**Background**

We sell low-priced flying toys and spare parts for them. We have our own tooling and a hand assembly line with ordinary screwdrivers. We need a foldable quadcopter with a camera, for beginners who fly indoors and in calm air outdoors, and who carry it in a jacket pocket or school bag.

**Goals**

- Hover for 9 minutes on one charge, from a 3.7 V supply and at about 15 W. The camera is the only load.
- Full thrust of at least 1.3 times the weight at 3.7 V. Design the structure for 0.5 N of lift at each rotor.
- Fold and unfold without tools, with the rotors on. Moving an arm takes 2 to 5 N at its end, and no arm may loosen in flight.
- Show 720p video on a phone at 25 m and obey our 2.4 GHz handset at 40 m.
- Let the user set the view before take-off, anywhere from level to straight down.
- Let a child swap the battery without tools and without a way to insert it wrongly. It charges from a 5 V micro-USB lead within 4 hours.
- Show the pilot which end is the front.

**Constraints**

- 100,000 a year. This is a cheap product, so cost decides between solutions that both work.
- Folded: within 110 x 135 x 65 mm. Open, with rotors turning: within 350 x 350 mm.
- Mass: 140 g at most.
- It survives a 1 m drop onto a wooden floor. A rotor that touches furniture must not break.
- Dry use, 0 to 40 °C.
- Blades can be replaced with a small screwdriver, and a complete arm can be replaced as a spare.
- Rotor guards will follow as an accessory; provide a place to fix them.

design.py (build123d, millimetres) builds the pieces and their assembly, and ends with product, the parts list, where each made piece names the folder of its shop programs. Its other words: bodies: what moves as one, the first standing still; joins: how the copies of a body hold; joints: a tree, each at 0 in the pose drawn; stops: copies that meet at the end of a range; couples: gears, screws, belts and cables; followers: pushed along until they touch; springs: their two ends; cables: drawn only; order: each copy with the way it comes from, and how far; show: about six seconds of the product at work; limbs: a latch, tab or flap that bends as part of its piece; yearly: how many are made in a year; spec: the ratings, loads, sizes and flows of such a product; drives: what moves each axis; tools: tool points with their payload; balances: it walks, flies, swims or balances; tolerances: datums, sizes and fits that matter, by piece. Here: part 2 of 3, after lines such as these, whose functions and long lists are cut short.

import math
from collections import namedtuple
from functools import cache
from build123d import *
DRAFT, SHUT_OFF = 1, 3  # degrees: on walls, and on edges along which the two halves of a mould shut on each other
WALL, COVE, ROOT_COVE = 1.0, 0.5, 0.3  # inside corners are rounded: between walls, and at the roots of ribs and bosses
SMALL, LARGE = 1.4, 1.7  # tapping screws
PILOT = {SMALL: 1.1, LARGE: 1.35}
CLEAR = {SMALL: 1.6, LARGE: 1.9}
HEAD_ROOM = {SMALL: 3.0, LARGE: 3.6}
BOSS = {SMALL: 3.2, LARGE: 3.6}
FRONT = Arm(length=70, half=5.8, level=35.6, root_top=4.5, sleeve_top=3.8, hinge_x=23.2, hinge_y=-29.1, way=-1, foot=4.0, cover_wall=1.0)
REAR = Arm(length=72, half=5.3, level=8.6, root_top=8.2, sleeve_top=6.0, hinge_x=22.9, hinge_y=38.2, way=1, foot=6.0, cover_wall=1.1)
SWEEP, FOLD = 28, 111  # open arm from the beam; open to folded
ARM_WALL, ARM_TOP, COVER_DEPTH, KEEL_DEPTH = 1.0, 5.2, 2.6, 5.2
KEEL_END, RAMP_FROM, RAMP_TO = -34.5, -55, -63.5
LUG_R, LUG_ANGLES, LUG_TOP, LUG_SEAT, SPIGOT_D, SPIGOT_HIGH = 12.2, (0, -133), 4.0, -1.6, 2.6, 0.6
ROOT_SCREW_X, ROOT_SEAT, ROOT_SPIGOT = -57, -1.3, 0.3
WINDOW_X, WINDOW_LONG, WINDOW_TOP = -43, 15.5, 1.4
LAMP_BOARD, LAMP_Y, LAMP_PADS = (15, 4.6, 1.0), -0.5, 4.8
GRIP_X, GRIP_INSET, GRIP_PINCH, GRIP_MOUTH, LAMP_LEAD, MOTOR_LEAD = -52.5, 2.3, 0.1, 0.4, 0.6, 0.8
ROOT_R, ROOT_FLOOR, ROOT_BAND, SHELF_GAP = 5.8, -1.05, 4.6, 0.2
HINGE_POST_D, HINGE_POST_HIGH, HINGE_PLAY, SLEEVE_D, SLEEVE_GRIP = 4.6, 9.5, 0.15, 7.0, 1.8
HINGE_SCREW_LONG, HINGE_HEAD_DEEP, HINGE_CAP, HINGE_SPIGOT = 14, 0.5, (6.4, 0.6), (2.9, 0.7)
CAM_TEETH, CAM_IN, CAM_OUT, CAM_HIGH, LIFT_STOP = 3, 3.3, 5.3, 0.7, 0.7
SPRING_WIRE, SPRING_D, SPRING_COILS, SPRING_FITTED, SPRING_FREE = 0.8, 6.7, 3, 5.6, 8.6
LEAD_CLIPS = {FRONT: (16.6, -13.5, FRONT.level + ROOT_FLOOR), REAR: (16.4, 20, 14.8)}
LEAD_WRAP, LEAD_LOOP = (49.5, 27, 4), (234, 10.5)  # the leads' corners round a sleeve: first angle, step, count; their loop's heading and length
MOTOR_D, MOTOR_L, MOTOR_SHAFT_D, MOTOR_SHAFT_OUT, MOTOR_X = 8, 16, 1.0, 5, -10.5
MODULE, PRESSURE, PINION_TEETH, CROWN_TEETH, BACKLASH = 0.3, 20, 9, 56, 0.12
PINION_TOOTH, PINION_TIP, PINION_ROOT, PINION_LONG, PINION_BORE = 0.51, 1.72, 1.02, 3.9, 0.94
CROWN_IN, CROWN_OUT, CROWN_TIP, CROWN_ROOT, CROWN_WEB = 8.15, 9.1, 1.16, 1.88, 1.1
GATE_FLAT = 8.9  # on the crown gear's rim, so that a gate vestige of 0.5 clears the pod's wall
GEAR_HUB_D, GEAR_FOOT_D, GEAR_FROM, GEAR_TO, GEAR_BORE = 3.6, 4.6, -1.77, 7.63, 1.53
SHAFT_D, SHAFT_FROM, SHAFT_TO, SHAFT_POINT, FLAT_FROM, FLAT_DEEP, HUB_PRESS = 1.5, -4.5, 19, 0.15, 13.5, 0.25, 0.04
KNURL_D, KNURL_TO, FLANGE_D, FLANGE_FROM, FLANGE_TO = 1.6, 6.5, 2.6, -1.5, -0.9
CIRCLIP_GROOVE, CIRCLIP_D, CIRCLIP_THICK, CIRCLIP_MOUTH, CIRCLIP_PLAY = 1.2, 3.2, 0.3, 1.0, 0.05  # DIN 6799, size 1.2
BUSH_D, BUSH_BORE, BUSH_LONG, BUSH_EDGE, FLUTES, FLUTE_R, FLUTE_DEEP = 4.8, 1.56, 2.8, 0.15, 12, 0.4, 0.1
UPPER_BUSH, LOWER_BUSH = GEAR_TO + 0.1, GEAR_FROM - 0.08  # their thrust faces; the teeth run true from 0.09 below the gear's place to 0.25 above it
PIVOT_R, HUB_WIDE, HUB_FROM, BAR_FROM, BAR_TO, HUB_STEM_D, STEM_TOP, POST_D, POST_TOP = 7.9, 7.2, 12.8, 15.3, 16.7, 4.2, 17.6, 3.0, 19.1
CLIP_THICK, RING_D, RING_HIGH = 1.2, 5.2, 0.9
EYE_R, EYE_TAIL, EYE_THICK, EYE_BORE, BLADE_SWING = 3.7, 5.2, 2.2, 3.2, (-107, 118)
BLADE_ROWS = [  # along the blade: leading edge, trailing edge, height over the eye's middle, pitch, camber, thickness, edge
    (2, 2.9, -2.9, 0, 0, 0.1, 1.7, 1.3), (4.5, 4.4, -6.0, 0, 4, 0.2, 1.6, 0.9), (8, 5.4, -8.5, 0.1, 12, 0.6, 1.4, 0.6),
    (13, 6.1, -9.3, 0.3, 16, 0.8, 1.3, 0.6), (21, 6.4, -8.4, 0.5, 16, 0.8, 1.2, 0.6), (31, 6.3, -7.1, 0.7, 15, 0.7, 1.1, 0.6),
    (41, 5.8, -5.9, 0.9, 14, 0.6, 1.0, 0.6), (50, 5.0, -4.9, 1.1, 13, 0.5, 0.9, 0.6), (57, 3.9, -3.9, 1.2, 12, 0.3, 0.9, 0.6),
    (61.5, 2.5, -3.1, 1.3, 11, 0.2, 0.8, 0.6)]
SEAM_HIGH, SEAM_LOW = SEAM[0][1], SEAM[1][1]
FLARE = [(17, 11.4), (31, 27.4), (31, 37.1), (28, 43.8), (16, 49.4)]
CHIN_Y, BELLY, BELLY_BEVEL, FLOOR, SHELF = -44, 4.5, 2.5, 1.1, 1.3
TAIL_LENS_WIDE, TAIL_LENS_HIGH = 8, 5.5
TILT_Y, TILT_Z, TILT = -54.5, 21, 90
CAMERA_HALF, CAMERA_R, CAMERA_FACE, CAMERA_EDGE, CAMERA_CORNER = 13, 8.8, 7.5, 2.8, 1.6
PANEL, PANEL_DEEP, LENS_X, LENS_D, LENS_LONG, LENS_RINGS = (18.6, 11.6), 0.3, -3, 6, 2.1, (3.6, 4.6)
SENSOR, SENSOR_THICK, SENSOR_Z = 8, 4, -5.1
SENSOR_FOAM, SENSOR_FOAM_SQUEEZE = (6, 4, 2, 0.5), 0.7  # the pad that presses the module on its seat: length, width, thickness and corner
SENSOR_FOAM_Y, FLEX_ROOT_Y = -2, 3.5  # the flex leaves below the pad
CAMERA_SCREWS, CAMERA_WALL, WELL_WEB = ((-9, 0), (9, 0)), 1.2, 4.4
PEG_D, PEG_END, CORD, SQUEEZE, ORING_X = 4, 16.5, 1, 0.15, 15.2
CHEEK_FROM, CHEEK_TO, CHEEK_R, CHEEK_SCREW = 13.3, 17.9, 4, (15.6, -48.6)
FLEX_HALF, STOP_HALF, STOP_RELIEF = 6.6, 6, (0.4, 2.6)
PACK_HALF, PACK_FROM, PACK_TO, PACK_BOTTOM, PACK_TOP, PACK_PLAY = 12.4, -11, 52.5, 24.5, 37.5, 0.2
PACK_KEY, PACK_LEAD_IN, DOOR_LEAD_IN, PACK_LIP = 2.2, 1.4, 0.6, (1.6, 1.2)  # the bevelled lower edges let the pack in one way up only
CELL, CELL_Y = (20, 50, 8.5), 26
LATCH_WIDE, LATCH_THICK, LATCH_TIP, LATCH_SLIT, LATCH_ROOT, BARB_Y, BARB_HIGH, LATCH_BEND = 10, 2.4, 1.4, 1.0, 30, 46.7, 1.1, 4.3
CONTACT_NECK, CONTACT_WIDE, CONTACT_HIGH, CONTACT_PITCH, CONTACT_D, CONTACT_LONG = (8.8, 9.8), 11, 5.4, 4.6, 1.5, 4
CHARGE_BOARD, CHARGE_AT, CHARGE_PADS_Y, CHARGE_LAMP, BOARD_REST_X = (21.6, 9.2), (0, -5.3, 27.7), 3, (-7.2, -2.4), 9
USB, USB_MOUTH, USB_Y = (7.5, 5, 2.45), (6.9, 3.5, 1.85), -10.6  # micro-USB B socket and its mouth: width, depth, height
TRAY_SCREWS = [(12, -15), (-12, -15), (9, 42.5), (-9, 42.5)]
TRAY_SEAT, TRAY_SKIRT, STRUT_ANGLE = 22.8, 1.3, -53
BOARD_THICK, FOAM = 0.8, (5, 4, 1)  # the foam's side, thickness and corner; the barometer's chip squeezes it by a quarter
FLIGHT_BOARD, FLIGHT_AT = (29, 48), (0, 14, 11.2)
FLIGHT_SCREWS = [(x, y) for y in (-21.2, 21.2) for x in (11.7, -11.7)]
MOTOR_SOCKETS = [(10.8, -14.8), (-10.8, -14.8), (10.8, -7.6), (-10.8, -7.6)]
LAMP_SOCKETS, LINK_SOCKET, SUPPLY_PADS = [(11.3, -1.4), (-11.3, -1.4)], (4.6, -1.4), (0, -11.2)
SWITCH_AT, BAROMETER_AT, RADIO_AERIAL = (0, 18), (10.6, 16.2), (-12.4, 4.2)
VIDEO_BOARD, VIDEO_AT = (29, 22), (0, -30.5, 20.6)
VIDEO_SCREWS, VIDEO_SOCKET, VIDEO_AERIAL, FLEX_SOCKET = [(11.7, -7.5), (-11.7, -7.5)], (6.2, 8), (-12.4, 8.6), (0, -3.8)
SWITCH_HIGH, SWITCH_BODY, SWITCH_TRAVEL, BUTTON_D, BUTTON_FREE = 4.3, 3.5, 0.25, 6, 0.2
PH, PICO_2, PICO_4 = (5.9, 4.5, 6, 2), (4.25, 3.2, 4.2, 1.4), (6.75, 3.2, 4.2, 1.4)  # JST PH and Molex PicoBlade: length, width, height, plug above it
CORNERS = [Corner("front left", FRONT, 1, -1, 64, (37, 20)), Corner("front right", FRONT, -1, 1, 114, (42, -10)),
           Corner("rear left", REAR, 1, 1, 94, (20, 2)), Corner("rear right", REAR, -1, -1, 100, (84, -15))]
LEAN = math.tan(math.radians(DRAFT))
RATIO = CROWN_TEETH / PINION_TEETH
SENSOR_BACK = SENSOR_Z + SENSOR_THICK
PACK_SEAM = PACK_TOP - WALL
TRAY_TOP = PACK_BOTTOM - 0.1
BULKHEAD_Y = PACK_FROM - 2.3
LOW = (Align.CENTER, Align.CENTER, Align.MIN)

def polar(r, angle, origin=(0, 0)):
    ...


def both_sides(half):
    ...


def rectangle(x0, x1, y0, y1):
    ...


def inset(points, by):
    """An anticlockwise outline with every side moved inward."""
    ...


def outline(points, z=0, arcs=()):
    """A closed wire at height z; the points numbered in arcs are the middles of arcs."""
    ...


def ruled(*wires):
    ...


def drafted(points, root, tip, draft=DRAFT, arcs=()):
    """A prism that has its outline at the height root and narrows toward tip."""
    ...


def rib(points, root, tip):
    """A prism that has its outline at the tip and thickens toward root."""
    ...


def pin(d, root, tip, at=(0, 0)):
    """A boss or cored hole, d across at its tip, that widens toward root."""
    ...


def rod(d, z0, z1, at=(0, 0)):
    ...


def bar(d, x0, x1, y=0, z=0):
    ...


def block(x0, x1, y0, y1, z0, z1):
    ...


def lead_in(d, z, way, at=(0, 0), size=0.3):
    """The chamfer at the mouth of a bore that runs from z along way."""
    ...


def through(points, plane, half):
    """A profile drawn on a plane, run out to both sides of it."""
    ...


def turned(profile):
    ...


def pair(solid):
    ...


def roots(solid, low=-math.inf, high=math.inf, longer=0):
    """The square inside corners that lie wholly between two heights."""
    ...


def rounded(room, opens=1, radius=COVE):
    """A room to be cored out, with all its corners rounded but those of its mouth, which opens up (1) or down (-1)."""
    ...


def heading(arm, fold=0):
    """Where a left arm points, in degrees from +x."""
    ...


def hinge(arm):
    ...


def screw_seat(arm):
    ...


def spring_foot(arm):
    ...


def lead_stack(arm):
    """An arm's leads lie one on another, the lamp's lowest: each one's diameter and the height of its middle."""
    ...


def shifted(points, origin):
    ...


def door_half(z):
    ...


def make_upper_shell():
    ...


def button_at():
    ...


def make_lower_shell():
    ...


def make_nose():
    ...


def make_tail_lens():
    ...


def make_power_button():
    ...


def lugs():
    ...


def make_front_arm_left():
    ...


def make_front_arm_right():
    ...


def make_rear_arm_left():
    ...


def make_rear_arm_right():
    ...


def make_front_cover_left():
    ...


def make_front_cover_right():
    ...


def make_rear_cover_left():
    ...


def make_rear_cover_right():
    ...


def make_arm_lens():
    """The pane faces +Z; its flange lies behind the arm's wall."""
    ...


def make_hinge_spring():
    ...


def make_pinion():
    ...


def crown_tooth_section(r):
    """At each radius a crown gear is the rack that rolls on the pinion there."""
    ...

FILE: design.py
@cache
def make_crown_gear():
    top, hub, foot, rim = CROWN_ROOT + CROWN_WEB, GEAR_HUB_D / 2, GEAR_FOOT_D / 2, CROWN_OUT + 0.05
    tooth = ruled(crown_tooth_section(CROWN_IN), crown_tooth_section(CROWN_OUT))
    with BuildPart() as gear:
        add(turned([(0, GEAR_FROM), (foot, GEAR_FROM), (foot + 0.05, CROWN_ROOT), (rim, CROWN_ROOT), (rim, top), (hub, top), (hub - 0.1, GEAR_TO), (0, GEAR_TO)]))
        add([tooth.rotate(Axis.Z, 360 * (k + 0.5) / CROWN_TEETH) for k in range(CROWN_TEETH)])
        split(bisect_by=Plane.YZ.offset(GATE_FLAT), keep=Keep.BOTTOM)
        with PolarLocations(5.1, 6):
            Hole(1.3)
        add([rod(GEAR_BORE, GEAR_FROM, GEAR_TO), rod(FLANGE_D + 0.2, GEAR_FROM, FLANGE_TO), lead_in(GEAR_BORE, FLANGE_TO, 1, size=0.15)], mode=Mode.SUBTRACT)
    return gear.part


@cache
def make_rotor_shaft():
    """The gear is pressed over a knurl onto a flange; a flat drives the hub, and a circlip keeps it on. The knurl is drawn plain"""
    groove = STEM_TOP + CIRCLIP_PLAY
    with BuildPart() as shaft:
        add(rod(SHAFT_D, SHAFT_FROM, SHAFT_TO))
        chamfer(shaft.edges().filter_by(GeomType.CIRCLE), SHAFT_POINT)
        add([rod(FLANGE_D, FLANGE_FROM, FLANGE_TO), rod(KNURL_D, FLANGE_TO, KNURL_TO)])
        add([block(-1, 1, SHAFT_D / 2 - FLAT_DEEP, 1, FLAT_FROM, SHAFT_TO),
             rod(KNURL_D, groove, groove + CIRCLIP_THICK + CIRCLIP_PLAY) - rod(CIRCLIP_GROOVE, STEM_TOP, SHAFT_TO)], mode=Mode.SUBTRACT)
    return shaft.part


def bush_section():
    with BuildSketch() as section:
        Circle(BUSH_D / 2)
        with PolarLocations(BUSH_D / 2 + FLUTE_R - FLUTE_DEEP, FLUTES):
            Circle(FLUTE_R, mode=Mode.SUBTRACT)
    return section.sketch


@cache
def make_bush():
    """Its lands bite lightly into the seat. Each end has a chamfer that runs out in a flat, for the punch."""
    section, rim = bush_section(), BUSH_D / 2 - FLUTE_DEEP - BUSH_EDGE
    with BuildPart() as bush:
        extrude(Pos(0, 0, BUSH_EDGE) * section, BUSH_LONG - 2 * BUSH_EDGE)
        add(turned([(0, 0), (rim - BUSH_EDGE, 0), (rim, BUSH_EDGE), (rim, BUSH_LONG - BUSH_EDGE), (rim - BUSH_EDGE, BUSH_LONG), (0, BUSH_LONG)]))
        Hole(BUSH_BORE / 2)
    return bush.part



@cache
def make_hub():
    with BuildPart() as hub:
        with BuildSketch(Plane.XY.offset(BAR_FROM)):
            SlotCenterToCenter(2 * PIVOT_R, HUB_WIDE)
        extrude(amount=BAR_TO - BAR_FROM)
        add([rod(HUB_STEM_D, HUB_FROM, STEM_TOP), *pair(rod(POST_D, BAR_TO, POST_TOP, (PIVOT_R, 0)))])
        seat = rod(SHAFT_D - HUB_PRESS, FLAT_FROM, STEM_TOP) & block(-1, 1, -1, (SHAFT_D - HUB_PRESS) / 2 - FLAT_DEEP, HUB_FROM, STEM_TOP)
        add([seat, rod(SHAFT_D, HUB_FROM, FLAT_FROM), lead_in(SHAFT_D, HUB_FROM, 1), *pair(rod(PILOT[SMALL], BAR_FROM, POST_TOP, (PIVOT_R, 0)))], mode=Mode.SUBTRACT)
    return hub.part


@cache
def make_hub_clip():
    with BuildPart() as clip:
        with BuildSketch():
            SlotCenterToCenter(2 * PIVOT_R, HUB_WIDE)
        extrude(amount=CLIP_THICK)
        chamfer(clip.edges().group_by(Axis.Z)[-1], 0.4)
        with BuildSketch(Plane.XY.offset(CLIP_THICK)):
            Rectangle(2 * PIVOT_R, RING_D - 0.4)
            SlotArc(Edge.make_circle(3.4, Plane((2.4, 0)), start_angle=115, end_angle=245), 1, mode=Mode.SUBTRACT)
        extrude(amount=0.4)
        add(pair(rod(RING_D, CLIP_THICK, CLIP_THICK + RING_HIGH, (PIVOT_R, 0))))
        with Locations([(side * PIVOT_R, 0, CLIP_THICK + RING_HIGH) for side in (1, -1)]):
            CounterBoreHole(CLEAR[SMALL] / 2, HEAD_ROOM[SMALL] / 2, RING_HIGH)
    return clip.part


def camber_line(lead, trail, rise, pitch, camber):
    """Trailing edge, middle and leading edge of a blade's section, as (y, z)."""
    return [(y, rise + y * math.tan(math.radians(pitch)) + camber * (k == 1)) for k, y in enumerate((trail, (lead + trail) / 2, lead))]


def blade_section(x, lead, trail, rise, pitch, camber, thick, edge):
    line = list(zip(camber_line(lead, trail, rise, pitch, camber), (edge, thick, edge)))
    points = [(y, z - t / 2) for (y, z), t in line] + [(y, z + t / 2) for (y, z), t in line[::-1]]
    return Plane.YZ.offset(x) * outline(points, 0, (1, 4))


@cache
def make_blade_b():
    """It lifts when it turns anticlockwise, seen from above."""
    with BuildPart() as blade:
        with BuildSketch(Plane.XY.offset(-EYE_THICK / 2)):
            Circle(EYE_R)
            with Locations((2.4 - EYE_TAIL, 0)):
                Circle(2.4)
        extrude(amount=EYE_THICK)
        add(Solid.make_loft([blade_section(*row) for row in BLADE_ROWS]))
        Hole(EYE_BORE / 2)
    return blade.part


@cache
def make_blade_a():
    with BuildPart() as blade:
        add(make_blade_b())
        mirror(about=Plane.XZ, mode=Mode.REPLACE)
    return blade.part


# ======== Camera

def camera_front_skin(wall=0.0):
    skin = drafted(rectangle(wall - CAMERA_HALF, CAMERA_HALF - wall, wall - CAMERA_R, CAMERA_R - wall), 0, 1.2 * wall - CAMERA_FACE)
    skin = skin.fillet(CAMERA_EDGE - wall, skin.edges().group_by(Axis.Z)[0].sort_by(Axis.Y)[::3])
    rims = [edge for edge in skin.edges() if abs(edge.center().X) > CAMERA_HALF / 2 and edge.center().Z < -0.1]
    return skin.fillet(CAMERA_CORNER - wall, rims)


def camera_back_skin(wall=0.0):
    return bar(2 * (CAMERA_R - wall), -20, 20) & drafted(rectangle(wall - CAMERA_HALF, CAMERA_HALF - wall, -12, 12), 0, 12)


@cache
def make_camera_front():
    with BuildPart() as front:
        add(camera_front_skin())
        add(camera_front_skin(CAMERA_WALL), mode=Mode.SUBTRACT)
        add(pair(bar(PEG_D, CAMERA_HALF - 1, PEG_END)))
        frame = SENSOR / 2 + 0.08
        add(rib(rectangle(LENS_X - frame - 1.1, LENS_X + frame + 1.1, -frame - 1.1, frame + 1.1), 1 - CAMERA_FACE, SENSOR_Z + 2.5))
        add([pin(BOSS[SMALL], 1 - CAMERA_FACE, 0, at) for at in CAMERA_SCREWS])
        add([block(LENS_X - frame, LENS_X + frame, -frame, frame, SENSOR_Z, 0), rod(LENS_D + 0.2, -CAMERA_FACE, 0, (LENS_X, 0)), *[rod(PILOT[SMALL], -4.5, 0, at) for at in CAMERA_SCREWS]], mode=Mode.SUBTRACT)
        with BuildSketch(Plane.XY.offset(-CAMERA_FACE)):
            RectangleRounded(*PANEL, 3)
            with Locations((LENS_X, 0)):
                for r in LENS_RINGS[::-1]:  # rings stand round the lens
                    Circle(r + 0.25, mode=Mode.SUBTRACT)
                    Circle(r - 0.25)
        extrude(amount=PANEL_DEEP, mode=Mode.SUBTRACT)
    return front.part


def camera_wells():
    return [pin(HEAD_ROOM[SMALL], CAMERA_R + 1, 1.2, at) for at in CAMERA_SCREWS]


@cache
def make_camera_back():
    with BuildPart() as back:
        add(camera_back_skin())
        add(camera_back_skin(CAMERA_WALL), mode=Mode.SUBTRACT)
        inside = camera_back_skin(WALL / 2) + block(-10, 10, -5, 5, -2, 0)
        add([pin(HEAD_ROOM[SMALL] + 2.2, CAMERA_R, 0, at) & inside for at in CAMERA_SCREWS])
        add(pair(rib(rectangle(CAMERA_SCREWS[1][0], CAMERA_HALF, -WELL_WEB / 2, WELL_WEB / 2), CAMERA_R, 0) & inside))  # each screw's well is joined fully to the side wall
        add(rib(rectangle(LENS_X - 2.5, LENS_X + 2.5, -3.4, -2.3), CAMERA_R, SENSOR_BACK + SENSOR_FOAM[2] - SENSOR_FOAM_SQUEEZE) & inside)  # squeezes the foam on the sensor's back
        add([*camera_wells(), *[rod(CLEAR[SMALL], -1, 2, at) for at in CAMERA_SCREWS], *pair(bar(PEG_D + 0.1, CAMERA_HALF - 1.4, PEG_END))], mode=Mode.SUBTRACT)
        add(drafted(rectangle(-FLEX_HALF + 0.3, FLEX_HALF - 0.3, -1.2, 5), 3, CAMERA_R + 1, -DRAFT), mode=Mode.SUBTRACT)
    return back.part


def make_camera_foam():
    """Its adhesive face, at z = 0, sticks to the back of the camera module."""
    length, width, thick, corner = SENSOR_FOAM
    with BuildPart() as foam:
        with BuildSketch():
            RectangleRounded(length, width, corner)
        extrude(amount=thick)
    return foam.part


# ======== Battery

def contact_notch(y):
    """A wedge, so that the connector seats one way up only."""
    low, high = (wide / 2 + 0.05 for wide in CONTACT_NECK)
    return through(both_sides([(low, PACK_SEAM - CONTACT_HIGH), (high, PACK_SEAM), (high, PACK_TOP)]), Plane.XZ.offset(-y - WALL / 2), WALL / 2 + 0.55)


def usb_notch():
    half = USB[0] / 2 + 0.2
    return drafted(rectangle(-half, half, PACK_FROM - 0.5, PACK_FROM + WALL + 0.6), CHARGE_AT[2] + BOARD_THICK - 0.1, PACK_SEAM, -SHUT_OFF)


def pack_plan(side=0.0, front=0.0):
    half, nose = PACK_HALF - side, PACK_FROM + front
    return both_sides([(half - 1, nose), (half, nose + 1), (half, PACK_TO - 1), (half - 1, PACK_TO)])


def pack_skin(wall=0.0):
    rows = [(PACK_BOTTOM + wall, PACK_KEY - 0.6 * wall, PACK_LEAD_IN - 0.45 * wall), (PACK_BOTTOM + PACK_KEY + 0.4 * wall, 0, 0), (PACK_SEAM, 0, 0)]
    return ruled(*[outline(inset(pack_plan(side, front), wall + 0.6 * (PACK_SEAM - z) * LEAN), z) for z, side, front in rows])


def latch_notch():
    half = LATCH_WIDE / 2 + LATCH_SLIT
    return drafted(rectangle(-half, half, PACK_TO - 2, PACK_TO + 0.1), PACK_TOP - LATCH_TIP - 2, PACK_TOP, -SHUT_OFF)


@cache
def make_battery_case():
    out, thick = PACK_LIP
    floor, board_end = PACK_BOTTOM + WALL / 2, CHARGE_AT[1] + CHARGE_BOARD[1] / 2
    with BuildPart() as case:
        add(pack_skin())
        add(pair(drafted(rectangle(PACK_HALF - 1.5, PACK_HALF + out, PACK_TO - thick - 0.2, PACK_TO - 0.2), PACK_SEAM, PACK_BOTTOM + PACK_KEY + 0.3, 0.6 * DRAFT)))  # finger lips
        add([rounded(pack_skin(WALL)), contact_notch(PACK_FROM), usb_notch(), latch_notch()], mode=Mode.SUBTRACT)
        # a wall between cell and charge board, and two ribs under the board
        add(rib(rectangle(-PACK_HALF, PACK_HALF, board_end + 0.1, board_end + 1), floor, PACK_BOTTOM + 5) & pack_skin(WALL / 2))
        add(pair(rib(rectangle(BOARD_REST_X - 0.45, BOARD_REST_X + 0.45, PACK_FROM, board_end + 0.5), floor, CHARGE_AT[2]) & pack_skin(WALL / 2)))
        fillet(roots(case.part, longer=5), ROOT_COVE)
    return case.part


def lid_lead_in():
    return through([(PACK_FROM - 15, PACK_TOP - DOOR_LEAD_IN), (PACK_FROM, PACK_TOP - DOOR_LEAD_IN), (PACK_FROM + 1, PACK_TOP), (PACK_FROM - 15, PACK_TOP)], Plane.YZ, PACK_HALF + 1)


@cache
def make_battery_lid():
    half, root, edge = LATCH_WIDE / 2, PACK_TOP - LATCH_THICK, CHARGE_BOARD[0] / 2
    with BuildPart() as lid:
        add(drafted(pack_plan(), PACK_SEAM, PACK_TOP, 0))
        add(pair(block(PACK_HALF - 2, PACK_HALF - 1.08, PACK_FROM + 3, PACK_TO - 3, PACK_SEAM - 1, PACK_SEAM)))  # locating lips
        add(pair(rib(rectangle(edge - 1, edge - 0.1, CHARGE_AT[1] - 1, CHARGE_AT[1] + 1), PACK_SEAM, CHARGE_AT[2] + BOARD_THICK + 0.05)))  # these hold the charge board down
        # the latch: a tapered tongue on a cross bar, released by 4 N on its end
        add(through([(LATCH_ROOT - 8, PACK_SEAM), (LATCH_ROOT - 4, root), (LATCH_ROOT, root), (LATCH_ROOT, PACK_SEAM)], Plane.YZ, PACK_HALF - 1.5))
        add(through([(LATCH_ROOT, PACK_SEAM), (LATCH_ROOT, root), (PACK_TO, PACK_TOP - LATCH_TIP), (PACK_TO, PACK_SEAM)], Plane.YZ, half))
        add(pair(block(half, half + LATCH_SLIT, LATCH_ROOT, PACK_TO + 1, PACK_SEAM, PACK_TOP)), mode=Mode.SUBTRACT)
        add(through([(BARB_Y - 4, PACK_TOP), (BARB_Y, PACK_TOP), (BARB_Y, PACK_TOP + BARB_HIGH), (BARB_Y - 0.5, PACK_TOP + BARB_HIGH)], Plane.YZ, half - 1))
        add([block(-half, half, y - 1, y, PACK_TOP, PACK_TOP + 0.6) for y in (PACK_TO, PACK_TO - 2)])  # thumb grip
        add([lid_lead_in(), rod(1.5, PACK_SEAM, PACK_TOP, *shifted([CHARGE_LAMP], CHARGE_AT))], mode=Mode.SUBTRACT)  # the charge lamp shows through the hole
    return lid.part


def foam_place():
    """The face of the tray's pad, to which the foam sticks."""
    return *shifted([BAROMETER_AT], FLIGHT_AT)[0], FLIGHT_AT[2] + BOARD_THICK + FOAM[1]


def tray_cups():
    """Cored from above in the tray: the screws' cups, the foam's pad and the lead-in at the door."""
    (*at, pad), tail, half = foam_place(), FLARE[-1][1], PACK_HALF + PACK_PLAY
    lead = [(tail - DOOR_LEAD_IN, TRAY_TOP), (tail, TRAY_TOP - DOOR_LEAD_IN), (tail + 15, TRAY_TOP - DOOR_LEAD_IN), (tail + 15, TRAY_TOP + 1), (tail - DOOR_LEAD_IN, TRAY_TOP + 1)]
    return [*[rod(HEAD_ROOM[SMALL] + 0.2, TRAY_SEAT, TRAY_TOP + 1, screw) for screw in TRAY_SCREWS], pin(FOAM[0] - 1.6, TRAY_TOP + 1, pad + WALL, at), through(lead, Plane.YZ, half + 1)]


@cache
def make_battery_tray():
    half, tail, under, post = PACK_HALF + PACK_PLAY, FLARE[-1][1], TRAY_TOP - WALL, TRAY_SEAT - 1
    (*at, pad), sill = foam_place(), door_half(TRAY_TOP) - PACK_PLAY
    with BuildPart() as tray:
        with BuildSketch(Plane.XY.offset(under)):
            Polygon(*both_sides([(half + 1, BULKHEAD_Y), (half + 1, 38), (sill, 39), (sill, tail)]), align=None)
            with Locations([(side * 9.8, BULKHEAD_Y - 1.5) for side in (1, -1)]):
                RectangleRounded(10, 7, 1)
            with Locations((0, 2.5), (0, 26)):
                RectangleRounded(15, 20, 3, mode=Mode.SUBTRACT)
        extrude(amount=WALL)
        add(pair(block(half, half + 1, BULKHEAD_Y, 38, TRAY_TOP, TRAY_TOP + 3)))
        # two keys fill the door's lower corners
        key = through([(half - PACK_KEY, TRAY_TOP), (half, TRAY_TOP), (half, TRAY_TOP + PACK_KEY - 0.5), (half - 0.5, TRAY_TOP + PACK_KEY - 0.5)], Plane.XZ.offset(-tail), 6)
        add(pair(key & through([(tail - 6, TRAY_TOP), (tail - DOOR_LEAD_IN, TRAY_TOP), (tail - DOOR_LEAD_IN - PACK_KEY, TRAY_TOP + PACK_KEY), (tail - 6, TRAY_TOP + PACK_KEY)], Plane.YZ, half + 1)))
        add(rib(rectangle(-7.2, 7.2, BULKHEAD_Y + 0.13, BULKHEAD_Y + 1.03), TRAY_TOP, PACK_SEAM))
        gusset = [(BULKHEAD_Y - 4.4, TRAY_TOP), (BULKHEAD_Y + 0.5, TRAY_TOP), (BULKHEAD_Y + 0.5, PACK_SEAM - 1)]
        add(pair(through(gusset, Plane.YZ.offset(6.5), 0.7) & rib(rectangle(6, 7, BULKHEAD_Y - 6, PACK_FROM), TRAY_TOP, PACK_SEAM)))
        add(pair(rib(rectangle(5.6, 7.2, BULKHEAD_Y + 0.5, PACK_FROM + 0.04), TRAY_TOP, TRAY_TOP + 6)))  # the battery stops on these, not on its contacts
        add(drafted(rectangle(-sill, sill, tail - 1.3, tail), under, SEAM_LOW))
        add([*[pin(HEAD_ROOM[SMALL] + 2.4, under, post - TRAY_SKIRT, screw) for screw in TRAY_SCREWS], pin(FOAM[0] + 0.4, under, pad, at)])
        for screw in TRAY_SCREWS:  # each cup fits over its post, so that the screws bear no shear
            add([rod(CLEAR[SMALL], post, TRAY_TOP, screw), rod(BOSS[SMALL] + 0.15, post - TRAY_SKIRT, post, screw), lead_in(BOSS[SMALL] + 0.15, post - TRAY_SKIRT, 1, screw, 0.2)], mode=Mode.SUBTRACT)
        add([contact_notch(BULKHEAD_Y), *tray_cups()], mode=Mode.SUBTRACT)
        fillet(roots(tray.part, longer=15), ROOT_COVE)
    return tray.part


# ======== Boards

def board(size, thick, holes=()):
    with BuildPart() as plate:
        with BuildSketch():
            RectangleRounded(*size, 1)
            for at in holes:
                with Locations(at):
                    Circle(CLEAR[LARGE] / 2, mode=Mode.SUBTRACT)
        extrude(amount=thick)
    return plate.part


def make_flight_board():
    return board(FLIGHT_BOARD, BOARD_THICK, FLIGHT_SCREWS)


def make_video_board():
    return board(VIDEO_BOARD, BOARD_THICK, VIDEO_SCREWS)


def make_lamp_board():
    return board(LAMP_BOARD[:2], LAMP_BOARD[2])


def make_charge_board():
    return board(CHARGE_BOARD, BOARD_THICK)


def make_barometer_foam():
    """Its adhesive face, at z = 0, sticks to the tray. The bare, open-celled face is pressed over the barometer."""
    with BuildPart() as foam:
        with BuildSketch():
            RectangleRounded(FOAM[0], FOAM[0], FOAM[2])
        extrude(amount=FOAM[1])
    return foam.part


# ======== Bought parts

@cache
def make_screw(d, long):
    with BuildPart() as screw:
        add(turned([(0, -long), (0.15, -long), (d / 2, 0.8 * d - long), (d / 2, 0), (0.95 * d, 0), (0.95 * d, 0.48 * d), (0.66 * d, 0.83 * d), (0, 0.83 * d)]))
        with BuildSketch(Plane.XY.offset(0.83 * d)):
            Rectangle(d, 0.25 * d)
            Rectangle(0.25 * d, d)
        extrude(amount=-0.5 * d, mode=Mode.SUBTRACT)
    return screw.part


def make_motor_can():
    with BuildPart() as can:
        add(rod(MOTOR_D, -MOTOR_L, 0))
        fillet(can.edges().group_by(Axis.Z)[-1], 0.4)
        add(rod(3, 0, 0.5))
        add([rod(MOTOR_D - 1, -MOTOR_L, 0.4 - MOTOR_L), rod(MOTOR_SHAFT_D + 0.06, 2 - MOTOR_L, 0.5)], mode=Mode.SUBTRACT)
    return can.part


def make_motor_shaft():
    with BuildPart() as shaft:
        add(rod(MOTOR_SHAFT_D, 3 - MOTOR_L, MOTOR_SHAFT_OUT))
        chamfer(shaft.edges().group_by(Axis.Z)[-1], 0.1)
    return shaft.part


def make_circlip():
    with BuildPart() as clip:
        with BuildSketch():
            Circle(CIRCLIP_D / 2)
            Circle(CIRCLIP_GROOVE / 2, mode=Mode.SUBTRACT)
            Polygon(*both_sides([(CIRCLIP_MOUTH / 2, 0), (CIRCLIP_MOUTH / 2, 0.7), (CIRCLIP_MOUTH, CIRCLIP_D / 2)]), align=None, mode=Mode.SUBTRACT)
        extrude(amount=CIRCLIP_THICK)
    return clip.part


def make_usb_socket():
    """Its mouth lies at y = 0 and faces -y. Its legs are left out"""
    def shell(wide, deep, high):
        low = (USB[2] - high) / 2
        return through(both_sides([(wide / 2 - 0.75, low), (wide / 2, low + 0.75), (wide / 2, low + high)]), Plane.XZ.offset(-deep / 2), deep / 2)

    with BuildPart() as jack:
        add(shell(*USB))
        add(shell(*USB_MOUTH), mode=Mode.SUBTRACT)
        add(block(-2.5, 2.5, 0.8, USB[1], 1.25, 1.85))
    return jack.part


def make_o_ring():
    with BuildPart() as ring:
        Torus((PEG_D + CORD) / 2, CORD / 2)
    return ring.part


def make_camera_module():
    with BuildPart() as module:
        Box(SENSOR, SENSOR, SENSOR_THICK, align=LOW)
        add(rod(LENS_D, SENSOR_THICK, SENSOR_THICK + LENS_LONG))
        add(Solid.make_cone(0.9, 2.2, 0.6, Plane((0, 0, SENSOR_THICK + LENS_LONG - 0.6))), mode=Mode.SUBTRACT)
    return module.part


def make_cell():
    with BuildPart() as cell:
        Box(*CELL, align=LOW)
        fillet(cell.edges().filter_by(Axis.Y), 2)
    return cell.part


def contact_housing(y0, y1):
    """An insulator whose wedge-shaped neck slides down into a notch of a wall, which lies from y = 0 to WALL."""
    low, high = (wide / 2 for wide in CONTACT_NECK)
    groove = [(low, 0), (CONTACT_WIDE, 0), (CONTACT_WIDE, CONTACT_HIGH), (high, CONTACT_HIGH)]
    with BuildPart() as housing:
        add(block(-CONTACT_WIDE / 2, CONTACT_WIDE / 2, y0, y1, 0, CONTACT_HIGH))
        add(pair(through(groove, Plane.XZ.offset(-WALL / 2 - 0.02), WALL / 2 + 0.04)), mode=Mode.SUBTRACT)
    return housing.part


def contact(d, y0, y1):
    return pair(Solid.make_cylinder(d / 2, y1 - y0, Plane((CONTACT_PITCH / 2, y0, CONTACT_HIGH / 2), z_dir=(0, 1, 0))))


def make_battery_plug():
    with BuildPart() as plug:
        add([contact_housing(-2.5, 1.5), *contact(CONTACT_D, 1.5, 1.5 + CONTACT_LONG)])
    return plug.part


def make_battery_socket():
    with BuildPart() as jack:
        add(contact_housing(-0.5, 5.5))
        add(contact(CONTACT_D + 0.04, -0.5, CONTACT_LONG), mode=Mode.SUBTRACT)
    return jack.part

def make_header(size):
    """Its pins are left out, and its body stands centred on their holes"""
    with BuildPart() as header:
        Box(*size[:3], align=LOW)
        add([block(0.5 - size[0] / 2, size[0] / 2 - 0.5, 0.5 - size[1] / 2, size[1] / 2 - 0.5, 1.2, size[2]), block(-0.6, 0.6, -size[1], 0, 2, size[2])], mode=Mode.SUBTRACT)
    return header.part


def make_plug(size):
    with BuildPart() as plug:
        add(block(0.48 - size[0] / 2, size[0] / 2 - 0.48, 0.48 - size[1] / 2, size[1] / 2 - 0.48, 1.2, size[2] + size[3]))
        add([block(-0.55, 0.55, -size[1] / 2, 0, 2.2, size[2]), block(-size[0] / 2, size[0] / 2, 0.5 - size[1] / 2, size[1] / 2 - 0.5, size[2] + 0.6, size[2] + size[3])])  # key and grip
    return plug.part


def make_switch_body():
    with BuildPart() as body:
        Box(6, 6, SWITCH_BODY, align=LOW)
        add([block(-4.5, 4.5, y - 0.35, y + 0.35, 0, 0.3) for y in (-2.25, 2.25)])
        add(rod(3.6, 2.2, SWITCH_BODY), mode=Mode.SUBTRACT)
    return body.part


def make_switch_button():
    with BuildPart() as button:
        add(rod(3.5, 2.7, SWITCH_HIGH))
        chamfer(button.edges().group_by(Axis.Z)[-1], 0.15)
    return button.part


# ======== Where things stand

def hinge_at(c):
    return c.side * c.arm.hinge_x, c.arm.hinge_y, c.arm.level


def arm_angle(c):
    return 90 + c.side * (heading(c.arm) - 90)


def arm_place(c):
    return Location(hinge_at(c), (0, 0, arm_angle(c))) * Pos(c.arm.length, 0, 0)


def motor_place(c):
    return arm_place(c) * Location((MOTOR_X, 0, 0), (0, 90, 0))


def hub_place(c):
    return arm_place(c) * Rot(0, 0, c.hub - arm_angle(c))


def pivot_place(c, k, z):
    return hub_place(c) * Rot(0, 0, 180 * k) * Pos(PIVOT_R, 0, z)


def blade_place(c, k):
    return pivot_place(c, k, (BAR_TO + POST_TOP) / 2) * Rot(0, 0, c.blades[k])


def facing_forward(c, y, z):
    """On a front arm, Z out of its leading side and Y up."""
    return arm_place(c) * Location(Plane((WINDOW_X, c.side * y, z), x_dir=(c.side, 0, 0), z_dir=(0, -c.side, 0)))


def on_board(origin, at, turn=0):
    return Location((origin[0] + at[0], origin[1] + at[1], origin[2] + BOARD_THICK), (0, 0, turn))


FLIP = Rot(180, 0, 0)
CAMERA = Location((0, TILT_Y, TILT_Z), (-90, 0, 0))
SWITCH = Location((*button_at(), FLIGHT_AT[2])) * FLIP
MOTOR_HEADERS = [on_board(FLIGHT_AT, at, 90 * c.arm.way) for at, c in zip(MOTOR_SOCKETS, CORNERS)]
LAMP_HEADERS = [on_board(FLIGHT_AT, at) for at in LAMP_SOCKETS]
LINK_HEADERS = [on_board(FLIGHT_AT, LINK_SOCKET), on_board(VIDEO_AT, VIDEO_SOCKET)]

if __name__ == "__main__":
    short_screw, long_screw, shell_screw = make_screw(SMALL, 4), make_screw(SMALL, 5), make_screw(LARGE, HINGE_SCREW_LONG)
    can, spindle, lamp_board, o_ring = make_motor_can(), make_motor_shaft(), make_lamp_board(), make_o_ring()
    spring, circlip = make_hinge_spring(), make_circlip()
    headers, plugs = ({size: make(size) for size in (PH, PICO_2, PICO_4)} for make in (make_header, make_plug))
    assembly = Compound(children=[
        Location() * make_lower_shell(),  # Lower shell-1
        Location() * make_upper_shell(),  # Upper shell-1
        Location() * make_nose(),  # Nose-1
        Location((0, FLARE[-1][1], SEAM_LOW - TAIL_LENS_HIGH)) * make_tail_lens(),  # Tail lens-1
        Location((*button_at(), BELLY + FLOOR)) * make_power_button(),  # Power button-1
        *[Location((*hinge_at(c)[:2], screw_seat(c.arm))) * FLIP * shell_screw for c in CORNERS],  # Shell screw
        *[Location((*hinge_at(c)[:2], spring_foot(c.arm))) * spring for c in CORNERS],  # Hinge spring
        *[Location((side * CHEEK_SCREW[0], CHEEK_SCREW[1], TILT_Z - 2)) * FLIP * long_screw for side in (1, -1)],  # Nose screw
        arm_place(CORNERS[0]) * make_front_arm_left(),  # Front arm left-1
        arm_place(CORNERS[1]) * make_front_arm_right(),  # Front arm right-1
        arm_place(CORNERS[2]) * make_rear_arm_left(),  # Rear arm left-1
        arm_place(CORNERS[3]) * make_rear_arm_right(),  # Rear arm right-1
        arm_place(CORNERS[0]) * make_front_cover_left(),  # Front cover left-1
        arm_place(CORNERS[1]) * make_front_cover_right(),  # Front cover right-1
        arm_place(CORNERS[2]) * make_rear_cover_left(),  # Rear cover left-1
        arm_place(CORNERS[3]) * make_rear_cover_right(),  # Rear cover right-1
        *[arm_place(c) * Pos(*at) * FLIP * short_screw for c in CORNERS for at in [(ROOT_SCREW_X, 0, ROOT_SEAT)] + [(x, c.side * y, LUG_SEAT) for x, y in lugs()]],  # Arm screw
        *[facing_forward(c, -FRONT.half, 0) * make_arm_lens() for c in CORNERS[:2]],  # Arm lens
        *[facing_forward(c, LAMP_Y, ARM_WALL - COVER_DEPTH + LAMP_BOARD[1] / 2) * lamp_board for c in CORNERS[:2]],  # Lamp board
        *[motor_place(c) * can for c in CORNERS],  # Motor can
        *[motor_place(c) * spindle for c in CORNERS],  # Motor shaft
        *[motor_place(c) * Location((0, 0, MOTOR_SHAFT_OUT - PINION_LONG), (0, 0, 180)) * make_pinion() for c in CORNERS],  # Pinion
        *[arm_place(c) * make_crown_gear() for c in CORNERS],  # Crown gear
        *[hub_place(c) * make_rotor_shaft() for c in CORNERS],  # Rotor shaft
        *[arm_place(c) * Pos(0, 0, z) * make_bush() for c in CORNERS for z in (LOWER_BUSH - BUSH_LONG, UPPER_BUSH)],  # Bush
        *[hub_place(c) * make_hub() for c in CORNERS],  # Hub
        *[hub_place(c) * Pos(0, 0, STEM_TOP + CIRCLIP_PLAY) * circlip for c in CORNERS],  # Circlip
        *[hub_place(c) * Pos(0, 0, POST_TOP) * make_hub_clip() for c in CORNERS],  # Hub clip
        *[blade_place(c, k) * make_blade_a() for c in CORNERS if c.sense < 0 for k in (0, 1)],  # Blade A
        *[blade_place(c, k) * make_blade_b() for c in CORNERS if c.sense > 0 for k in (0, 1)],  # Blade B
        *[pivot_place(c, k, POST_TOP + CLIP_THICK) * short_screw for c in CORNERS for k in (0, 1)],  # Blade screw
        CAMERA * make_camera_front(),  # Camera front-1
        CAMERA * make_camera_back(),  # Camera back-1
        CAMERA * Pos(LENS_X, 0, SENSOR_BACK) * FLIP * make_camera_module(),  # Camera module-1
        CAMERA * Pos(LENS_X, SENSOR_FOAM_Y, SENSOR_BACK) * make_camera_foam(),  # Camera foam-1
        *[CAMERA * Pos(*at, 1.2) * short_screw for at in CAMERA_SCREWS],  # Camera screw
        *[Location((side * ORING_X, TILT_Y, TILT_Z), (0, 90, 0)) * o_ring for side in (1, -1)],  # Friction ring
        Location() * make_battery_tray(),  # Battery tray-1
        *[Location((*at, TRAY_SEAT)) * short_screw for at in TRAY_SCREWS],  # Tray screw
        Location((0, BULKHEAD_Y, PACK_SEAM - CONTACT_HIGH)) * make_battery_plug(),  # Battery plug-1
        Location() * make_battery_case(),  # Battery case-1
        Location() * make_battery_lid(),  # Battery lid-1
        Location((0, CELL_Y, PACK_BOTTOM + 1.1)) * make_cell(),  # Cell-1
        Location((0, PACK_FROM, PACK_SEAM - CONTACT_HIGH)) * make_battery_socket(),  # Battery socket-1
        Location(CHARGE_AT) * make_charge_board(),  # Charge board-1
        Location((0, USB_Y, CHARGE_AT[2] + BOARD_THICK)) * make_usb_socket(),  # USB socket-1
        Location(FLIGHT_AT) * make_flight_board(),  # Flight board-1
        Location(VIDEO_AT) * make_video_board(),  # Video board-1
        *[on_board(origin, at) * short_screw for origin, holes in ((FLIGHT_AT, FLIGHT_SCREWS), (VIDEO_AT, VIDEO_SCREWS)) for at in holes],  # Board screw
        Location(foam_place()) * FLIP * make_barometer_foam(),  # Barometer foam-1
        SWITCH * make_switch_body(),  # Switch body-1
        SWITCH * make_switch_button(),  # Switch button-1
        *[place * headers[PH] for place in MOTOR_HEADERS],  # Motor socket
        *[place * plugs[PH] for place in MOTOR_HEADERS],  # Motor plug
        *[place * headers[PICO_2] for place in LAMP_HEADERS],  # Lamp socket
        *[place * plugs[PICO_2] for place in LAMP_HEADERS],  # Lamp plug
        *[place * headers[PICO_4] for place in LINK_HEADERS],  # Link socket
        *[place * plugs[PICO_4] for place in LINK_HEADERS],  # Link plug
    ])


# ======== The product

GREY, BLACK = "#6f7a7c plastic", "#24272a plastic"


def made(name, material, finish):
    return {name: {"folder": name.lower().replace(" ", "_"), "material": material, "finish": finish}}


def bought(name, what, material, finish, grams):
    return {name: {"bought": what, "material": material, "finish": finish, "grams": grams}}


MOTOR = "coreless motor 8 x 16, shaft 1 with knurled end, 3.7 V, 1.8 A running, 0.47 ohm, 50000 rpm"  # two clockwise and two anticlockwise, drawn alike and without the knurl
TACT_SWITCH = "tactile switch 6 x 6 x 4.3, surface mount, 1.6 N"
PIECES = {}
for name in ("Lower shell", "Upper shell", "Front arm left", "Front arm right", "Rear arm left", "Rear arm right",
             "Front cover left", "Front cover right", "Rear cover left", "Rear cover right", "Battery case", "Battery lid", "Battery tray"):
    PIECES |= made(name, "ABS", GREY)
for name in ("Nose", "Camera front", "Camera back", "Hub clip", "Power button"):
    PIECES |= made(name, "ABS", BLACK)
for row in [("Blade A", "PP", "#363c3d plastic"), ("Blade B", "PP", "#363c3d plastic"), ("Arm lens", "PC", "clear"), ("Tail lens", "PC", "clear"),
            ("Hub", "PA6", BLACK), ("Pinion", "PA6", "#e0a030 plastic"), ("Crown gear", "acetal (POM)", "white plastic"), ("Rotor shaft", "stainless steel 304", "stainless steel"),
            ("Bush", "sintered bronze", "bronze"), ("Barometer foam", "foam", "black foam"), ("Camera foam", "foam", "black foam"), ("Hinge spring", "spring steel", "steel"),
            ("Flight board", "FR4", "green"), ("Video board", "FR4", "black"), ("Lamp board", "FR4", "white"), ("Charge board", "FR4", "green")]:
    PIECES |= made(*row)
for row in [("Motor can", MOTOR, "steel, nickel plated", "nickel", 3.8), ("Motor shaft", MOTOR, "stainless steel", "steel", 0.11),
            ("Cell", "lithium polymer pouch cell 852050, 3.7 V, 750 mAh, 20 C, with protection board and 10k thermistor, three leads", "cell in aluminium foil", "aluminium", 17),
            ("Camera module", "camera module OV3660, 720p with JPEG encoder, 8 x 8, lens 6, on a 24-way flex, 2.8 V 0.15 W", "pc", "black plastic", 0.5),
            ("Battery plug", "battery connector, 2 pins 1.5, pitch 4.6, 10 A, keyed, male", "pa6", "black plastic", 0.5),
            ("Battery socket", "battery connector, 2 ways 1.5, pitch 4.6, 10 A, keyed, female", "pa6", "black plastic", 0.5),
            ("USB socket", "micro-USB B socket Molex 105017-0001, 5 V 1.8 A", "stainless steel", "nickel", 0.2),
            ("Circlip", "E-clip DIN 6799, size 1.2", "spring steel", "blackened steel", 0.012),
            ("Switch body", TACT_SWITCH, "pa6", "black plastic", 0.25), ("Switch button", TACT_SWITCH, "pom", "grey plastic", 0.025),
            ("Motor socket", "JST PH header B2B-PH-K, 2 A", "pa6", "white plastic", 0.12), ("Motor plug", "JST PH plug PHR-2, 2 A", "pa6", "white plastic", 0.1),
            ("Lamp socket", "Molex PicoBlade header 53047-0210, 1 A", "pa6", "white plastic", 0.05), ("Lamp plug", "Molex PicoBlade plug 51021-0200, 1 A", "pa6", "white plastic", 0.04),
            ("Link socket", "Molex PicoBlade header 53047-0410, 1 A", "pa6", "white plastic", 0.09), ("Link plug", "Molex PicoBlade plug 51021-0400, 1 A", "pa6", "white plastic", 0.07)]:
    PIECES |= bought(*row)
PIECES |= {name: {"bought": "TAPPING 1.4x4"} for name in ("Arm screw", "Blade screw", "Camera screw", "Tray screw", "Board screw")}
PIECES |= {"Nose screw": {"bought": "TAPPING 1.4x5"}, "Shell screw": {"bought": f"TAPPING {LARGE}x{HINGE_SCREW_LONG}"}, "Friction ring": {"bought": "ORING 4x1"}}
PIECES["Circlip"]["flexible"] = True


def spot(place, *at):
    return list((place * Pos(*at)).position)


def way(place, *along):
    return [b - a for a, b in zip(spot(place, 0, 0, 0), spot(place, *along))]


def copies(name, first, count=1):
    return [f"{name}-{first + k}" for k in range(count)]


def cable(d, colour, *corners):
    """A lead through corners (body, point), each rounded to three diameters."""
    at = [Vector(*point) for body, point in corners]
    ways = [(b - a).normalized() for a, b in zip(at, at[1:])]
    points = [[corners[0][0], list(at[0]), list(ways[0])]]
    for (body, point), corner, before, after in zip(corners[1:], at[1:], ways, ways[1:]):
        back = max(3.05 * d * math.tan(math.radians(before.get_angle(after)) / 2), 0.5)
        points += [[body, list(corner - before * back), list(before)], [body, list(corner + after * back), list(after)]]
    return {"d": d, "finish": f"{colour} plastic", "through": points + [[corners[-1][0], list(at[-1]), list(ways[-1])]]}


def arm_lead(c, d, high, colour, start, end):
    """From the points start through the cover's slit, round the sleeve, out in a loop that pays out as the arm folds, and through the tub's clip to the points end."""
    side, z, (first, step, count), (aim, long) = -c.arm.way, ROOT_FLOOR + high, LEAD_WRAP, LEAD_LOOP
    r = (SLEEVE_D / 2 + ROOT_R - c.arm.cover_wall) / 2 / math.cos(math.radians(step / 2))
    angles = [side * (first + k * step) for k in range(count)]
    inside = start + [(ROOT_SCREW_X - 5, side * (c.arm.half - GRIP_INSET), z)] + [(*polar(r, angle, (-c.arm.length, 0)), z) for angle in angles]
    out = polar(long + high * (c.arm is REAR), heading(c.arm) + side * aim, polar(r, heading(c.arm) + angles[-1], hinge(c.arm)))
    clip_x, clip_y, clip_z = LEAD_CLIPS[c.arm]
    loop = [(*out, c.arm.level + z)] + [(*out, clip_z + high)] * (c.arm is REAR) + [(clip_x, clip_y - side * 2, clip_z + high)]
    return cable(d, colour, *[(f"{c.name} arm", spot(arm_place(c), x, c.side * y, z)) for x, y, z in inside], *[("frame", (c.side * x, y, z)) for x, y, z in loop + end])


def put(names, start=(0, 0, 1), travel=25):
    return {"put": [names] if isinstance(names, str) else names, "from": list(start), "travel": travel}


def group(name, first, *steps):
    return {"group": name, "steps": [{"put": [first] if isinstance(first, str) else first}, *steps]}


UP, DOWN, AFT = (0, 0, 1), (0, 0, -1), (0, 1, 0)
BOARD_TOP, VIDEO_TOP, CONTACT_Z = FLIGHT_AT[2] + BOARD_THICK, VIDEO_AT[2] + BOARD_THICK, PACK_SEAM - CONTACT_HIGH / 2
UNDER_TRAY, LAMP_RUN, LINK_RISE_Y = TRAY_TOP - WALL - 0.8, 20, -18.9
bodies = {"frame": ["Lower shell-1"], "camera": ["Camera front-1", "Camera back-1", "Camera module-1", "Camera foam-1", *copies("Camera screw", 1, 2), *copies("Friction ring", 1, 2)],
          "battery": ["Battery case-1", "Battery lid-1", "Cell-1", "Battery socket-1", "Charge board-1", "USB socket-1"], "button": ["Power button-1"], "switch": ["Switch button-1"]}
# The lid is welded by ultrasound. The cell sticks to the case and the foams to tray and camera module by adhesive tape, and the plugs hold by a friction lock
joins = [["Battery lid-1", "Battery case-1", "weld"], ["Cell-1", "Battery case-1", "glue"], ["Barometer foam-1", "Battery tray-1", "glue"],
         ["Camera foam-1", "Camera module-1", "glue"], ["Switch body-1", "Flight board-1", "solder"], ["USB socket-1", "Charge board-1", "solder"]]
for kind, boards in (("Motor", ["Flight"] * 4), ("Lamp", ["Flight"] * 2), ("Link", ["Flight", "Video"])):
    for n, owner in enumerate(boards, 1):
        joins += [[f"{kind} socket-{n}", f"{owner} board-1", "solder"], [f"{kind} plug-{n}", f"{kind} socket-{n}", "press"]]
joints, stops, couples, drives, limbs, followers, springs, cables, arm_steps, stowed, folded, straight = [], [], [], [], [], [], [], [], [], {}, {}, {}

for n, c in enumerate(CORNERS, 1):
    place, front, arm = arm_place(c), c.arm is FRONT, f"{c.name} arm"
    top, cover = (c.name.capitalize().replace(" ", f" {kind} ") + "-1" for kind in ("arm", "cover"))
    blades = copies("Blade A" if c.sense < 0 else "Blade B", 1 if front else 3, 2)
    rotor, motor, fold = (f"{c.name} {what}" for what in ("rotor", "motor", "fold"))
    lamp = [f"Arm lens-{n}", f"Lamp board-{n}"] * front
    bushes, screws = copies("Bush", 2 * n - 1, 2), copies("Arm screw", 3 * n - 2, 3)
    bodies[arm] = [top, cover, f"Motor can-{n}", *bushes, *screws, *lamp]
    bodies[rotor] = [f"Rotor shaft-{n}", f"Crown gear-{n}", f"Hub-{n}", f"Circlip-{n}", f"Hub clip-{n}", *copies("Blade screw", 2 * n - 1, 2)]
    bodies[motor] = [f"Motor shaft-{n}", f"Pinion-{n}"]
    joins += [[bushes[0], cover, "press"], [bushes[1], top, "press"],
              [f"Pinion-{n}", f"Motor shaft-{n}", "press"], [f"Crown gear-{n}", f"Rotor shaft-{n}", "press"], [f"Hub-{n}", f"Rotor shaft-{n}", "press"],
              [f"Circlip-{n}", f"Rotor shaft-{n}", "snap"]]

    # folding, with the blades laid back along the arm; the arm rides up over its cam against the spring
    turn = -c.side * c.arm.way
    hub_turn = (arm_angle(c) - turn * (FOLD - SWEEP) - c.hub + 180) % 360 - 180
    folded[c.name] = {f"{fold}.turn": turn * FOLD}
    stowed[c.name] = {rotor: c.sense * hub_turn, f"{c.name} blade 1": -turn * 90 - c.blades[0], f"{c.name} blade 2": turn * 96 - c.blades[1]}
    joints += [{"name": fold, "type": "turn-slide", "on": "frame", "moves": arm, "at": hinge_at(c), "axis": UP,
                "range": {"turn": sorted((0, turn * FOLD)), "slide": [0, LIFT_STOP]}, "lifted": True, "holds_by": [cover, "Lower shell-1"]},
               {"name": rotor, "type": "hinge", "on": arm, "moves": rotor, "at": spot(place, 0, 0, 0), "axis": [0, 0, c.sense]},
               {"name": motor, "type": "hinge", "on": arm, "moves": motor, "at": spot(place, MOTOR_X, 0, 0), "axis": way(place, c.sense, 0, 0)}]
    stops += [{"joint": f"{fold}.turn", "at": at, "between": [cover, "Lower shell-1"]} for at in (0, turn * FOLD)]
    followers.append({"joint": f"{fold}.slide", "between": [cover, "Lower shell-1"], "toward": -1})
    x, y, z = *hinge_at(c)[:2], spring_foot(c.arm)
    springs.append({"copy": f"Hinge spring-{n}", "from": ["frame", [x, y, z + SPRING_FITTED]], "to": [arm, [x, y, z]]})
    for k, blade in enumerate(blades):
        name = f"{c.name} blade {k + 1}"
        bodies[name], straight[name] = [blade], -c.blades[k]
        joints.append({"name": name, "type": "hinge", "on": rotor, "moves": name, "at": spot(blade_place(c, k), 0, 0, 0), "axis": UP, "range": sorted(c.sense * end - c.blades[k] for end in BLADE_SWING),
                       "after": {f"{c.name} blade {2 - k}": -c.blades[1 - k]}})
    couples.append({"follows": motor, "drive": rotor, "ratio": RATIO, "between": [f"Pinion-{n}", f"Crown gear-{n}"]})
    drives.append({"joint": rotor, "by": [f"Motor can-{n}", f"Motor shaft-{n}"], "rated": 0.005, "peak": 0.0063, "speed": 37200})  # 6200 rpm lifts 1.5 times the weight

    # leads: the motor's two, of which red and blue turn it clockwise, and a front lamp's two
    (x, y, z), row = LEAD_CLIPS[c.arm], -c.arm.way * (c.arm.half - GRIP_INSET)
    plug_x, plug_y = shifted(MOTOR_SOCKETS, FLIGHT_AT)[0 if front else 2]
    for (d, high), pole, colour in zip(lead_stack(c.arm)[-2:], (1, -1), ("white", "black") if c.sense > 0 else ("red", "blue")):
        start = [(MOTOR_X - MOTOR_L + 0.4, 1.6 * pole, 0), (KEEL_END + 5, 1.6 * pole, 0), (KEEL_END + 1, row, ROOT_FLOOR + high)]
        turn_y, pin_y = y - c.arm.way * (3 + high), plug_y - c.arm.way * pole
        end = [(x, turn_y, z + high), (x - 0.3, turn_y, UNDER_TRAY), (plug_x, pin_y, UNDER_TRAY), (plug_x, pin_y, BOARD_TOP + PH[2] + PH[3])]
        cables.append(arm_lead(c, d, high, colour, start, end))
    plug_x, plug_y = shifted(LAMP_SOCKETS, FLIGHT_AT)[0]
    for (d, high), pad in zip(lead_stack(c.arm)[:-2], (-1, 1)):
        pad_x, pin_x, turn_y = WINDOW_X + pad * LAMP_PADS, plug_x - 0.6 * pad, y + 2.6 + high
        start = [(pad_x, LAMP_Y, ARM_WALL - COVER_DEPTH + LAMP_BOARD[1] / 2), (pad_x, row, ROOT_FLOOR + high)]
        end = [(x, turn_y, z + high), *[(*at, LAMP_RUN) for at in ((x - 0.3, turn_y), (x - 1, plug_y - 4), (pin_x, plug_y))], (pin_x, plug_y, BOARD_TOP + PICO_2[2] + PICO_2[3])]
        cables.append(arm_lead(c, d, high, "red" if pad == c.side else "black", start, end))

    arm_steps += [
        group(motor, [f"Motor can-{n}", f"Motor shaft-{n}"], put(f"Pinion-{n}", way(place, 1, 0, 0), 6)),
        group(f"{c.name} spindle", f"Crown gear-{n}", put(f"Rotor shaft-{n}", DOWN)),
        group(f"{c.name} top", top, put(bushes[1], DOWN, 14)),
        group(arm, cover, put(bushes[0], UP, 10), put(f"@{motor}", UP, 12), *[put(part, UP, 8) for part in lamp], put(f"@{c.name} spindle", UP, 12),
              put(f"@{c.name} top"), put(screws, DOWN, 12), put(f"Hub-{n}", UP, 10), put(f"Circlip-{n}", way(hub_place(c), 0, -1, 0), 6),
              put(blades, UP, 10), put(f"Hub clip-{n}", UP, 8), put(copies("Blade screw", 2 * n - 1, 2), UP, 8))]

for joint in joints:  # the rear arms fold first, the front arms close over them
    if joint["name"].endswith("fold"):
        end, side = joint["name"].split()[:2]
        joint["after"] = stowed[f"{end} {side}"] | (stowed[f"rear {side}"] | folded[f"rear {side}"] if end == "front" else {})

joints += [
    {"name": "camera tilt", "type": "hinge", "on": "frame", "moves": "camera", "at": [0, TILT_Y, TILT_Z], "axis": [1, 0, 0], "range": [0, TILT], "holds_by": ["Friction ring-1", "Nose-1"]},
    {"name": "battery", "type": "slide", "on": "frame", "moves": "battery", "at": [0, PACK_TO, PACK_BOTTOM], "axis": AFT, "range": [0, 62], "comes_out": True,
     "after": {"battery latch": LATCH_BEND}, "holds_by": ["battery latch", "Upper shell-1"]},
    {"name": "power button", "type": "slide", "on": "frame", "moves": "button", "at": [*button_at(), BELLY], "axis": UP, "range": [0, BUTTON_FREE + SWITCH_TRAVEL]},
    {"name": "switch", "type": "slide", "on": "frame", "moves": "switch", "at": spot(SWITCH, 0, 0, SWITCH_HIGH), "axis": UP, "range": [0, SWITCH_TRAVEL]}]
stops += [{"joint": "camera tilt", "at": 0, "between": ["Camera front-1", "Nose-1"]}, {"joint": "camera tilt", "at": TILT, "between": ["Camera front-1", "Lower shell-1"]},
          {"joint": "battery", "at": 0, "between": ["Battery case-1", "Battery tray-1"]},
          {"joint": "power button", "at": 0, "between": ["Power button-1", "Lower shell-1"]},
          {"joint": "power button", "at": BUTTON_FREE + SWITCH_TRAVEL, "between": ["Power button-1", "Switch button-1"]}]  # the switch bottoms
followers.append({"joint": "switch", "between": ["Switch button-1", "Power button-1"], "toward": -1})
limbs.append({"name": "battery latch", "of": "Battery lid-1", "box": [[-(LATCH_WIDE + LATCH_SLIT) / 2, LATCH_ROOT, PACK_TOP - LATCH_THICK - 0.1], [(LATCH_WIDE + LATCH_SLIT) / 2, PACK_TO + 0.1, PACK_TOP + BARB_HIGH + 0.2]],
              "at": [0, LATCH_ROOT, PACK_TOP - LATCH_THICK / 2], "axis": [-1, 0, 0], "range": [0, LATCH_BEND]})

# Supply rails
#   VBUS  5 V, 0.3 A: the pack's micro-USB socket, which is reached only with the pack out. The charge board's U1 fills the cell to 4.2 V
#         over two 0.6 mm leads in 3 hours, reads the cell's thermistor over a third, and lights D1 meanwhile
#   VBAT  3.7 V, 4.2 A in hover, 8.5 A at most: cell (15 A), its protection, the battery connector (10 A), two 1.4 mm leads, flight board J1
#   +3V0  3.0 V, 40 mA: regulator U4 on the flight board, for controller U1, gyro U2, radio U3 and barometer U5
#   VAMP  3.0 V, 0.9 mA: +3V0 through Q7, which switches with Q6, for amplifier U6; so the aircraft draws under 0.05 mA while it is off
#   VCAM  2.7 to 4.2 V, 0.5 A: VBAT through Q6 and the link cable; the video board steps it up to 4 V and makes 3.3, 2.8 and 1.5 V of that
# Motors, 1.0 A in hover, 1.8 A at full throttle: Q1 to Q4 (5 A, 20 A in pulses) with a diode each, sockets J2 to J5 (2 A), two 0.8 mm leads through each arm.
#   A blocked motor would draw 6 A: shunts R13 to R16 and amplifier U6 report each current to U1 at 1 V an ampere; U1 holds it to 2 A and stops all motors after 0.3 s at that limit
# Arm lamps, 12 mA each: Q5, sockets J6 and J7, both with plus on pin 1, two 0.6 mm leads through each front arm. Tail lamp: D5 on the flight board
# Camera: video board J2, 24-way flex. Power switch: SW1, to the controller's wake-up pin
# Stop: the handset's button, a blocked rotor, a lost link or a steep tilt make the firmware, which is no part of this design, turn Q1 to Q4 off; resistors hold their gates low
CHARGE_Y, CHARGE_TOP = CHARGE_AT[1] + CHARGE_PADS_Y, CHARGE_AT[2] + BOARD_THICK
cables.append(cable(0.6, "yellow", *[("battery", (0, y, z)) for y, z in ((CELL_Y - CELL[1] / 2, CHARGE_TOP + 2.5), (CHARGE_Y, CHARGE_TOP + 2.5), (CHARGE_Y, CHARGE_TOP))]))
for side, colour in ((1, "red"), (-1, "black")):
    x, pad_y = side * CONTACT_PITCH / 2, FLIGHT_AT[1] + SUPPLY_PADS[1]
    cables += [cable(1.4, colour, ("battery", (x, CELL_Y - CELL[1] / 2, CONTACT_Z - 0.8)), ("battery", (x, PACK_FROM + 5.5, CONTACT_Z))),
               cable(0.6, colour, *[("battery", (x, y, z)) for y, z in ((PACK_FROM + 5.5, CONTACT_Z - 1.5), (CHARGE_Y, CONTACT_Z - 1.5), (CHARGE_Y, CHARGE_TOP))]),
               cable(1.4, colour, *[("frame", (x, y, z)) for y, z in ((BULKHEAD_Y - 2.5, CONTACT_Z), (-20.2, CONTACT_Z), (-20.2, 26.5), (-15.2, 21.5), (pad_y, 21.5), (pad_y, BOARD_TOP))])]
for k, colour in enumerate(("red", "black", "yellow", "green")):
    (x0, y0, z0), (x1, y1, z1) = (spot(place, 1.25 * (k - 1.5), 0, PICO_4[2] + PICO_4[3]) for place in LINK_HEADERS)
    cables.append(cable(0.6, colour, *[("frame", at) for at in ((x0, y0, z0), (x0, y0, z0 + 2), (x1, LINK_RISE_Y, z0 + 2), (x1, LINK_RISE_Y, z1 + 2.5), (x1, y1, z1 + 2.5), (x1, y1, z1))]))
(radio_x, radio_y), (wifi_x, wifi_y) = shifted([RADIO_AERIAL], FLIGHT_AT)[0], shifted([VIDEO_AERIAL], VIDEO_AT)[0]
